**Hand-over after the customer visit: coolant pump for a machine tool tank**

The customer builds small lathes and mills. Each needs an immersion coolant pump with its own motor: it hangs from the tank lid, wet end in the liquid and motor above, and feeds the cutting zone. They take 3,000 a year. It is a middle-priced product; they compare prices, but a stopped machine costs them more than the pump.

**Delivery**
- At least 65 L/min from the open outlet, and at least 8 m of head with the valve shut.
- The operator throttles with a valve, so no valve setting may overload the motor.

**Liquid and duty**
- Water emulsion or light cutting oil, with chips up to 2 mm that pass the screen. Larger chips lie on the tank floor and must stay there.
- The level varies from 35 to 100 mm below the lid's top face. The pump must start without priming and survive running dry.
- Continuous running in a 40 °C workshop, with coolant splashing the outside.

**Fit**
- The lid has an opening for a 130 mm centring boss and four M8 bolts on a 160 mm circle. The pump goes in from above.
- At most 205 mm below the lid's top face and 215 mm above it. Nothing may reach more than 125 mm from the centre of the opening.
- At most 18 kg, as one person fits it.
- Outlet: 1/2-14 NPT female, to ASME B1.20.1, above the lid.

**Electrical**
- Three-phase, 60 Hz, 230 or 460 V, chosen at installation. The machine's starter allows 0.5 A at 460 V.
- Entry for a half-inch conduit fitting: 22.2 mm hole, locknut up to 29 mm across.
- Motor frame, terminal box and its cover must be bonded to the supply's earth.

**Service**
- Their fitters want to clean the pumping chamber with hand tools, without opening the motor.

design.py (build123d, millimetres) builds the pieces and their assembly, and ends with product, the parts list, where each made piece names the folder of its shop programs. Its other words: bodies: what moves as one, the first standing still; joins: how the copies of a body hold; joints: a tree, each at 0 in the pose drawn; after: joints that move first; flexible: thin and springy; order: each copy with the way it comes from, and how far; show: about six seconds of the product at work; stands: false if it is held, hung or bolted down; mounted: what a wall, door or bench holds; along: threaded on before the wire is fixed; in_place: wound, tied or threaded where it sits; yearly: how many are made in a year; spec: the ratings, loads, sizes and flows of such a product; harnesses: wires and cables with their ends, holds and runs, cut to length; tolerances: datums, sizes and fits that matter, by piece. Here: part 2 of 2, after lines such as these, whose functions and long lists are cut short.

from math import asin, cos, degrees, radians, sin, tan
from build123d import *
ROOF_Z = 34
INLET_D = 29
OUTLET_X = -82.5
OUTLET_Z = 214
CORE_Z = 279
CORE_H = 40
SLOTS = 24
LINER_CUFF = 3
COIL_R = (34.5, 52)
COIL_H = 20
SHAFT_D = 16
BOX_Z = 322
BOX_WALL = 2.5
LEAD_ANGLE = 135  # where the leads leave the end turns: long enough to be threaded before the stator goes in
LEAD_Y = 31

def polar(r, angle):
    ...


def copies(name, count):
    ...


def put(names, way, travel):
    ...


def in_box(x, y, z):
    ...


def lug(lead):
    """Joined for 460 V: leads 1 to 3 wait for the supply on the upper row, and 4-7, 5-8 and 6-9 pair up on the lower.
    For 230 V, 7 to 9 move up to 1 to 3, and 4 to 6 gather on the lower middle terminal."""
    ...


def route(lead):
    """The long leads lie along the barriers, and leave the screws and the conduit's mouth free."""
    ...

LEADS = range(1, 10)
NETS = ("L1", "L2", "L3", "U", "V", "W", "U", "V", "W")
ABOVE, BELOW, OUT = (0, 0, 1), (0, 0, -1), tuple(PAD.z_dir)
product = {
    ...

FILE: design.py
    "harnesses": [{
        # The leads come with the winding, are threaded through pad and grommet, and get their lugs before the screws go in.
        "name": "Motor leads", "after": "Board screw-2",
        "ends": {"coils": {"on": "Winding-1", "by": "lead", "at": [*polar(sum(COIL_R) / 2, LEAD_ANGLE), CORE_Z + CORE_H + LINER_CUFF + COIL_H], "out": [0, 0, 1], "row": [*polar(1, LEAD_ANGLE + 90), 0], "pitch": 2.4},
                 **{f"T{n}": lug(n) for n in LEADS}},
        "holds": {"grommet": {"by": "Grommet-1", "at": in_box(0, LEAD_Y, BOX_WALL / 2), "along": list(OUT)}},
        "runs": [["coils", 125, [*polar(sum(COIL_R) / 2, 80), BOX_Z + LEAD_Y + 4], "grommet"], *map(route, LEADS)],
        "wires": [[net, f"coils.{n}", f"T{n}.1", "AWG22 600 V black", 0.88] for n, net in zip(LEADS, NETS)],
    }],
    "order": [
        {"put": ["Column-1"]},
        {"group": "rotor", "steps": [
            {"put": ["Rotor core-1"]},
            put("Rotor cage-1", ABOVE, 60),
            put("Shaft-1", BELOW, 80),
            put(["Lower bearing inner ring-1", "Lower bearing outer ring-1"], BELOW, 240),
            put("Circlip-1", BELOW, 230),
            put(["Upper bearing inner ring-1", "Upper bearing outer ring-1"], ABOVE, 20)]},
        put("@rotor", ABOVE, 245),
        put("Slinger-1", BELOW, 210),
        put("Bearing tab-1", (0.9, 0, 0.3), 70),
        put("Bearing tab-2", (-0.9, 0, 0.3), 70),
        put(copies("Tab screw", 2), ABOVE, 110),
        {"group": "stator", "steps": [
            {"put": ["Stator core-1"]},
            put(copies("Slot liner", SLOTS), ABOVE, 50),
            put(copies("Slot wedge", SLOTS), ABOVE, 50),  # the inserter pushes them in with the coils, before the end turns are formed
            {"put": ["Winding-1"], "in_place": "wound"},
            put("Motor housing-1", ABOVE, 100),
            put("Wave washer-1", BELOW, 105)]},  # centred in its pocket, where grease keeps it
        put("@stator", ABOVE, 105),
        put(copies("Motor bolt", 2), ABOVE, 35),
        put("Shim-1", BELOW, 20),
        put("Drive pin-1", (1, 0, 0), 75),
        put("Impeller-1", BELOW, 20),
        put("Impeller washer-1", BELOW, 10),
        put("Impeller screw-1", BELOW, 15),
        put("Key pin-1", BELOW, 25),
        put("Volute cover-1", BELOW, 25),
        put(copies("Volute screw", 3), BELOW, 35),
        put("Pad gasket-1", OUT, 15),
        {"group": "base", "steps": [{"put": ["Box base-1"]}, put("Grommet-1", OUT, 15)]},
        put("@base", OUT, 15),
        put("Earth washer-1", OUT, 15),
        put(copies("Lock washer", 5), OUT, 15),
        put([*copies("Base screw", 4), "Earth screw-1"], OUT, 20),
        {"group": "board", "steps": [{"put": ["Terminal board-1"]}, put(copies("Terminal insert", 6), OUT, 15)]},
        put("@board", OUT, 15),
        put(copies("Board screw", 2), OUT, 20),
        put(copies("Lock washer", 11)[5:], OUT, 15),
        put(copies("Terminal screw", 6), OUT, 20),
        put("Cover gasket-1", OUT, 20),
        put("Box cover-1", OUT, 25),
        put(copies("Cover washer", 4), OUT, 25),
        put(copies("Cover screw", 4), OUT, 40),
        put("Rating plate-1", ABOVE, 10),
        put(copies("Plate stud", 2), ABOVE, 10),
    ],
    "show": [{"move": {"spin": 360}, "seconds": 2}, {"move": {"spin": 3600}, "seconds": 4, "steady": True}],
    "stands": False,
    "mounted": ["Column-1"],
    "spec": {
        "size": [189, 184, 379], "grams": 15000, "volts": 460, "watts": 186,  # watts at the shaft; fuses and overload relay are in the machine's starter
        "mates": [["Column-1", "1/2 NPT"], ["Column-1", "PCD 160"]],
        "work": [{"drive": "spin", "by": "motor", "out": "spin", "travel": 360, "newtons": 495, "rated": 520}],  # the most that the impeller takes, at any flow
        "loads": [{"joint": "spin", "newton_metres": 2.5}, {"in": "Volute cover-1", "bar": 1}, {"on": "Impeller-1", "newtons": 200, "way": [0, 0, 1]}],  # pull-out torque; pressure and thrust at shut-off
        "flows": [{"of": "coolant", "bar": 0.96, "in": [0, (INLET_D + SHAFT_D) / 4, ROOF_Z - 2], "out": [OUTLET_X + 3, 0, OUTLET_Z], "bore": 15}],  # bar at shut-off; 76 L/min at low head
    },
}
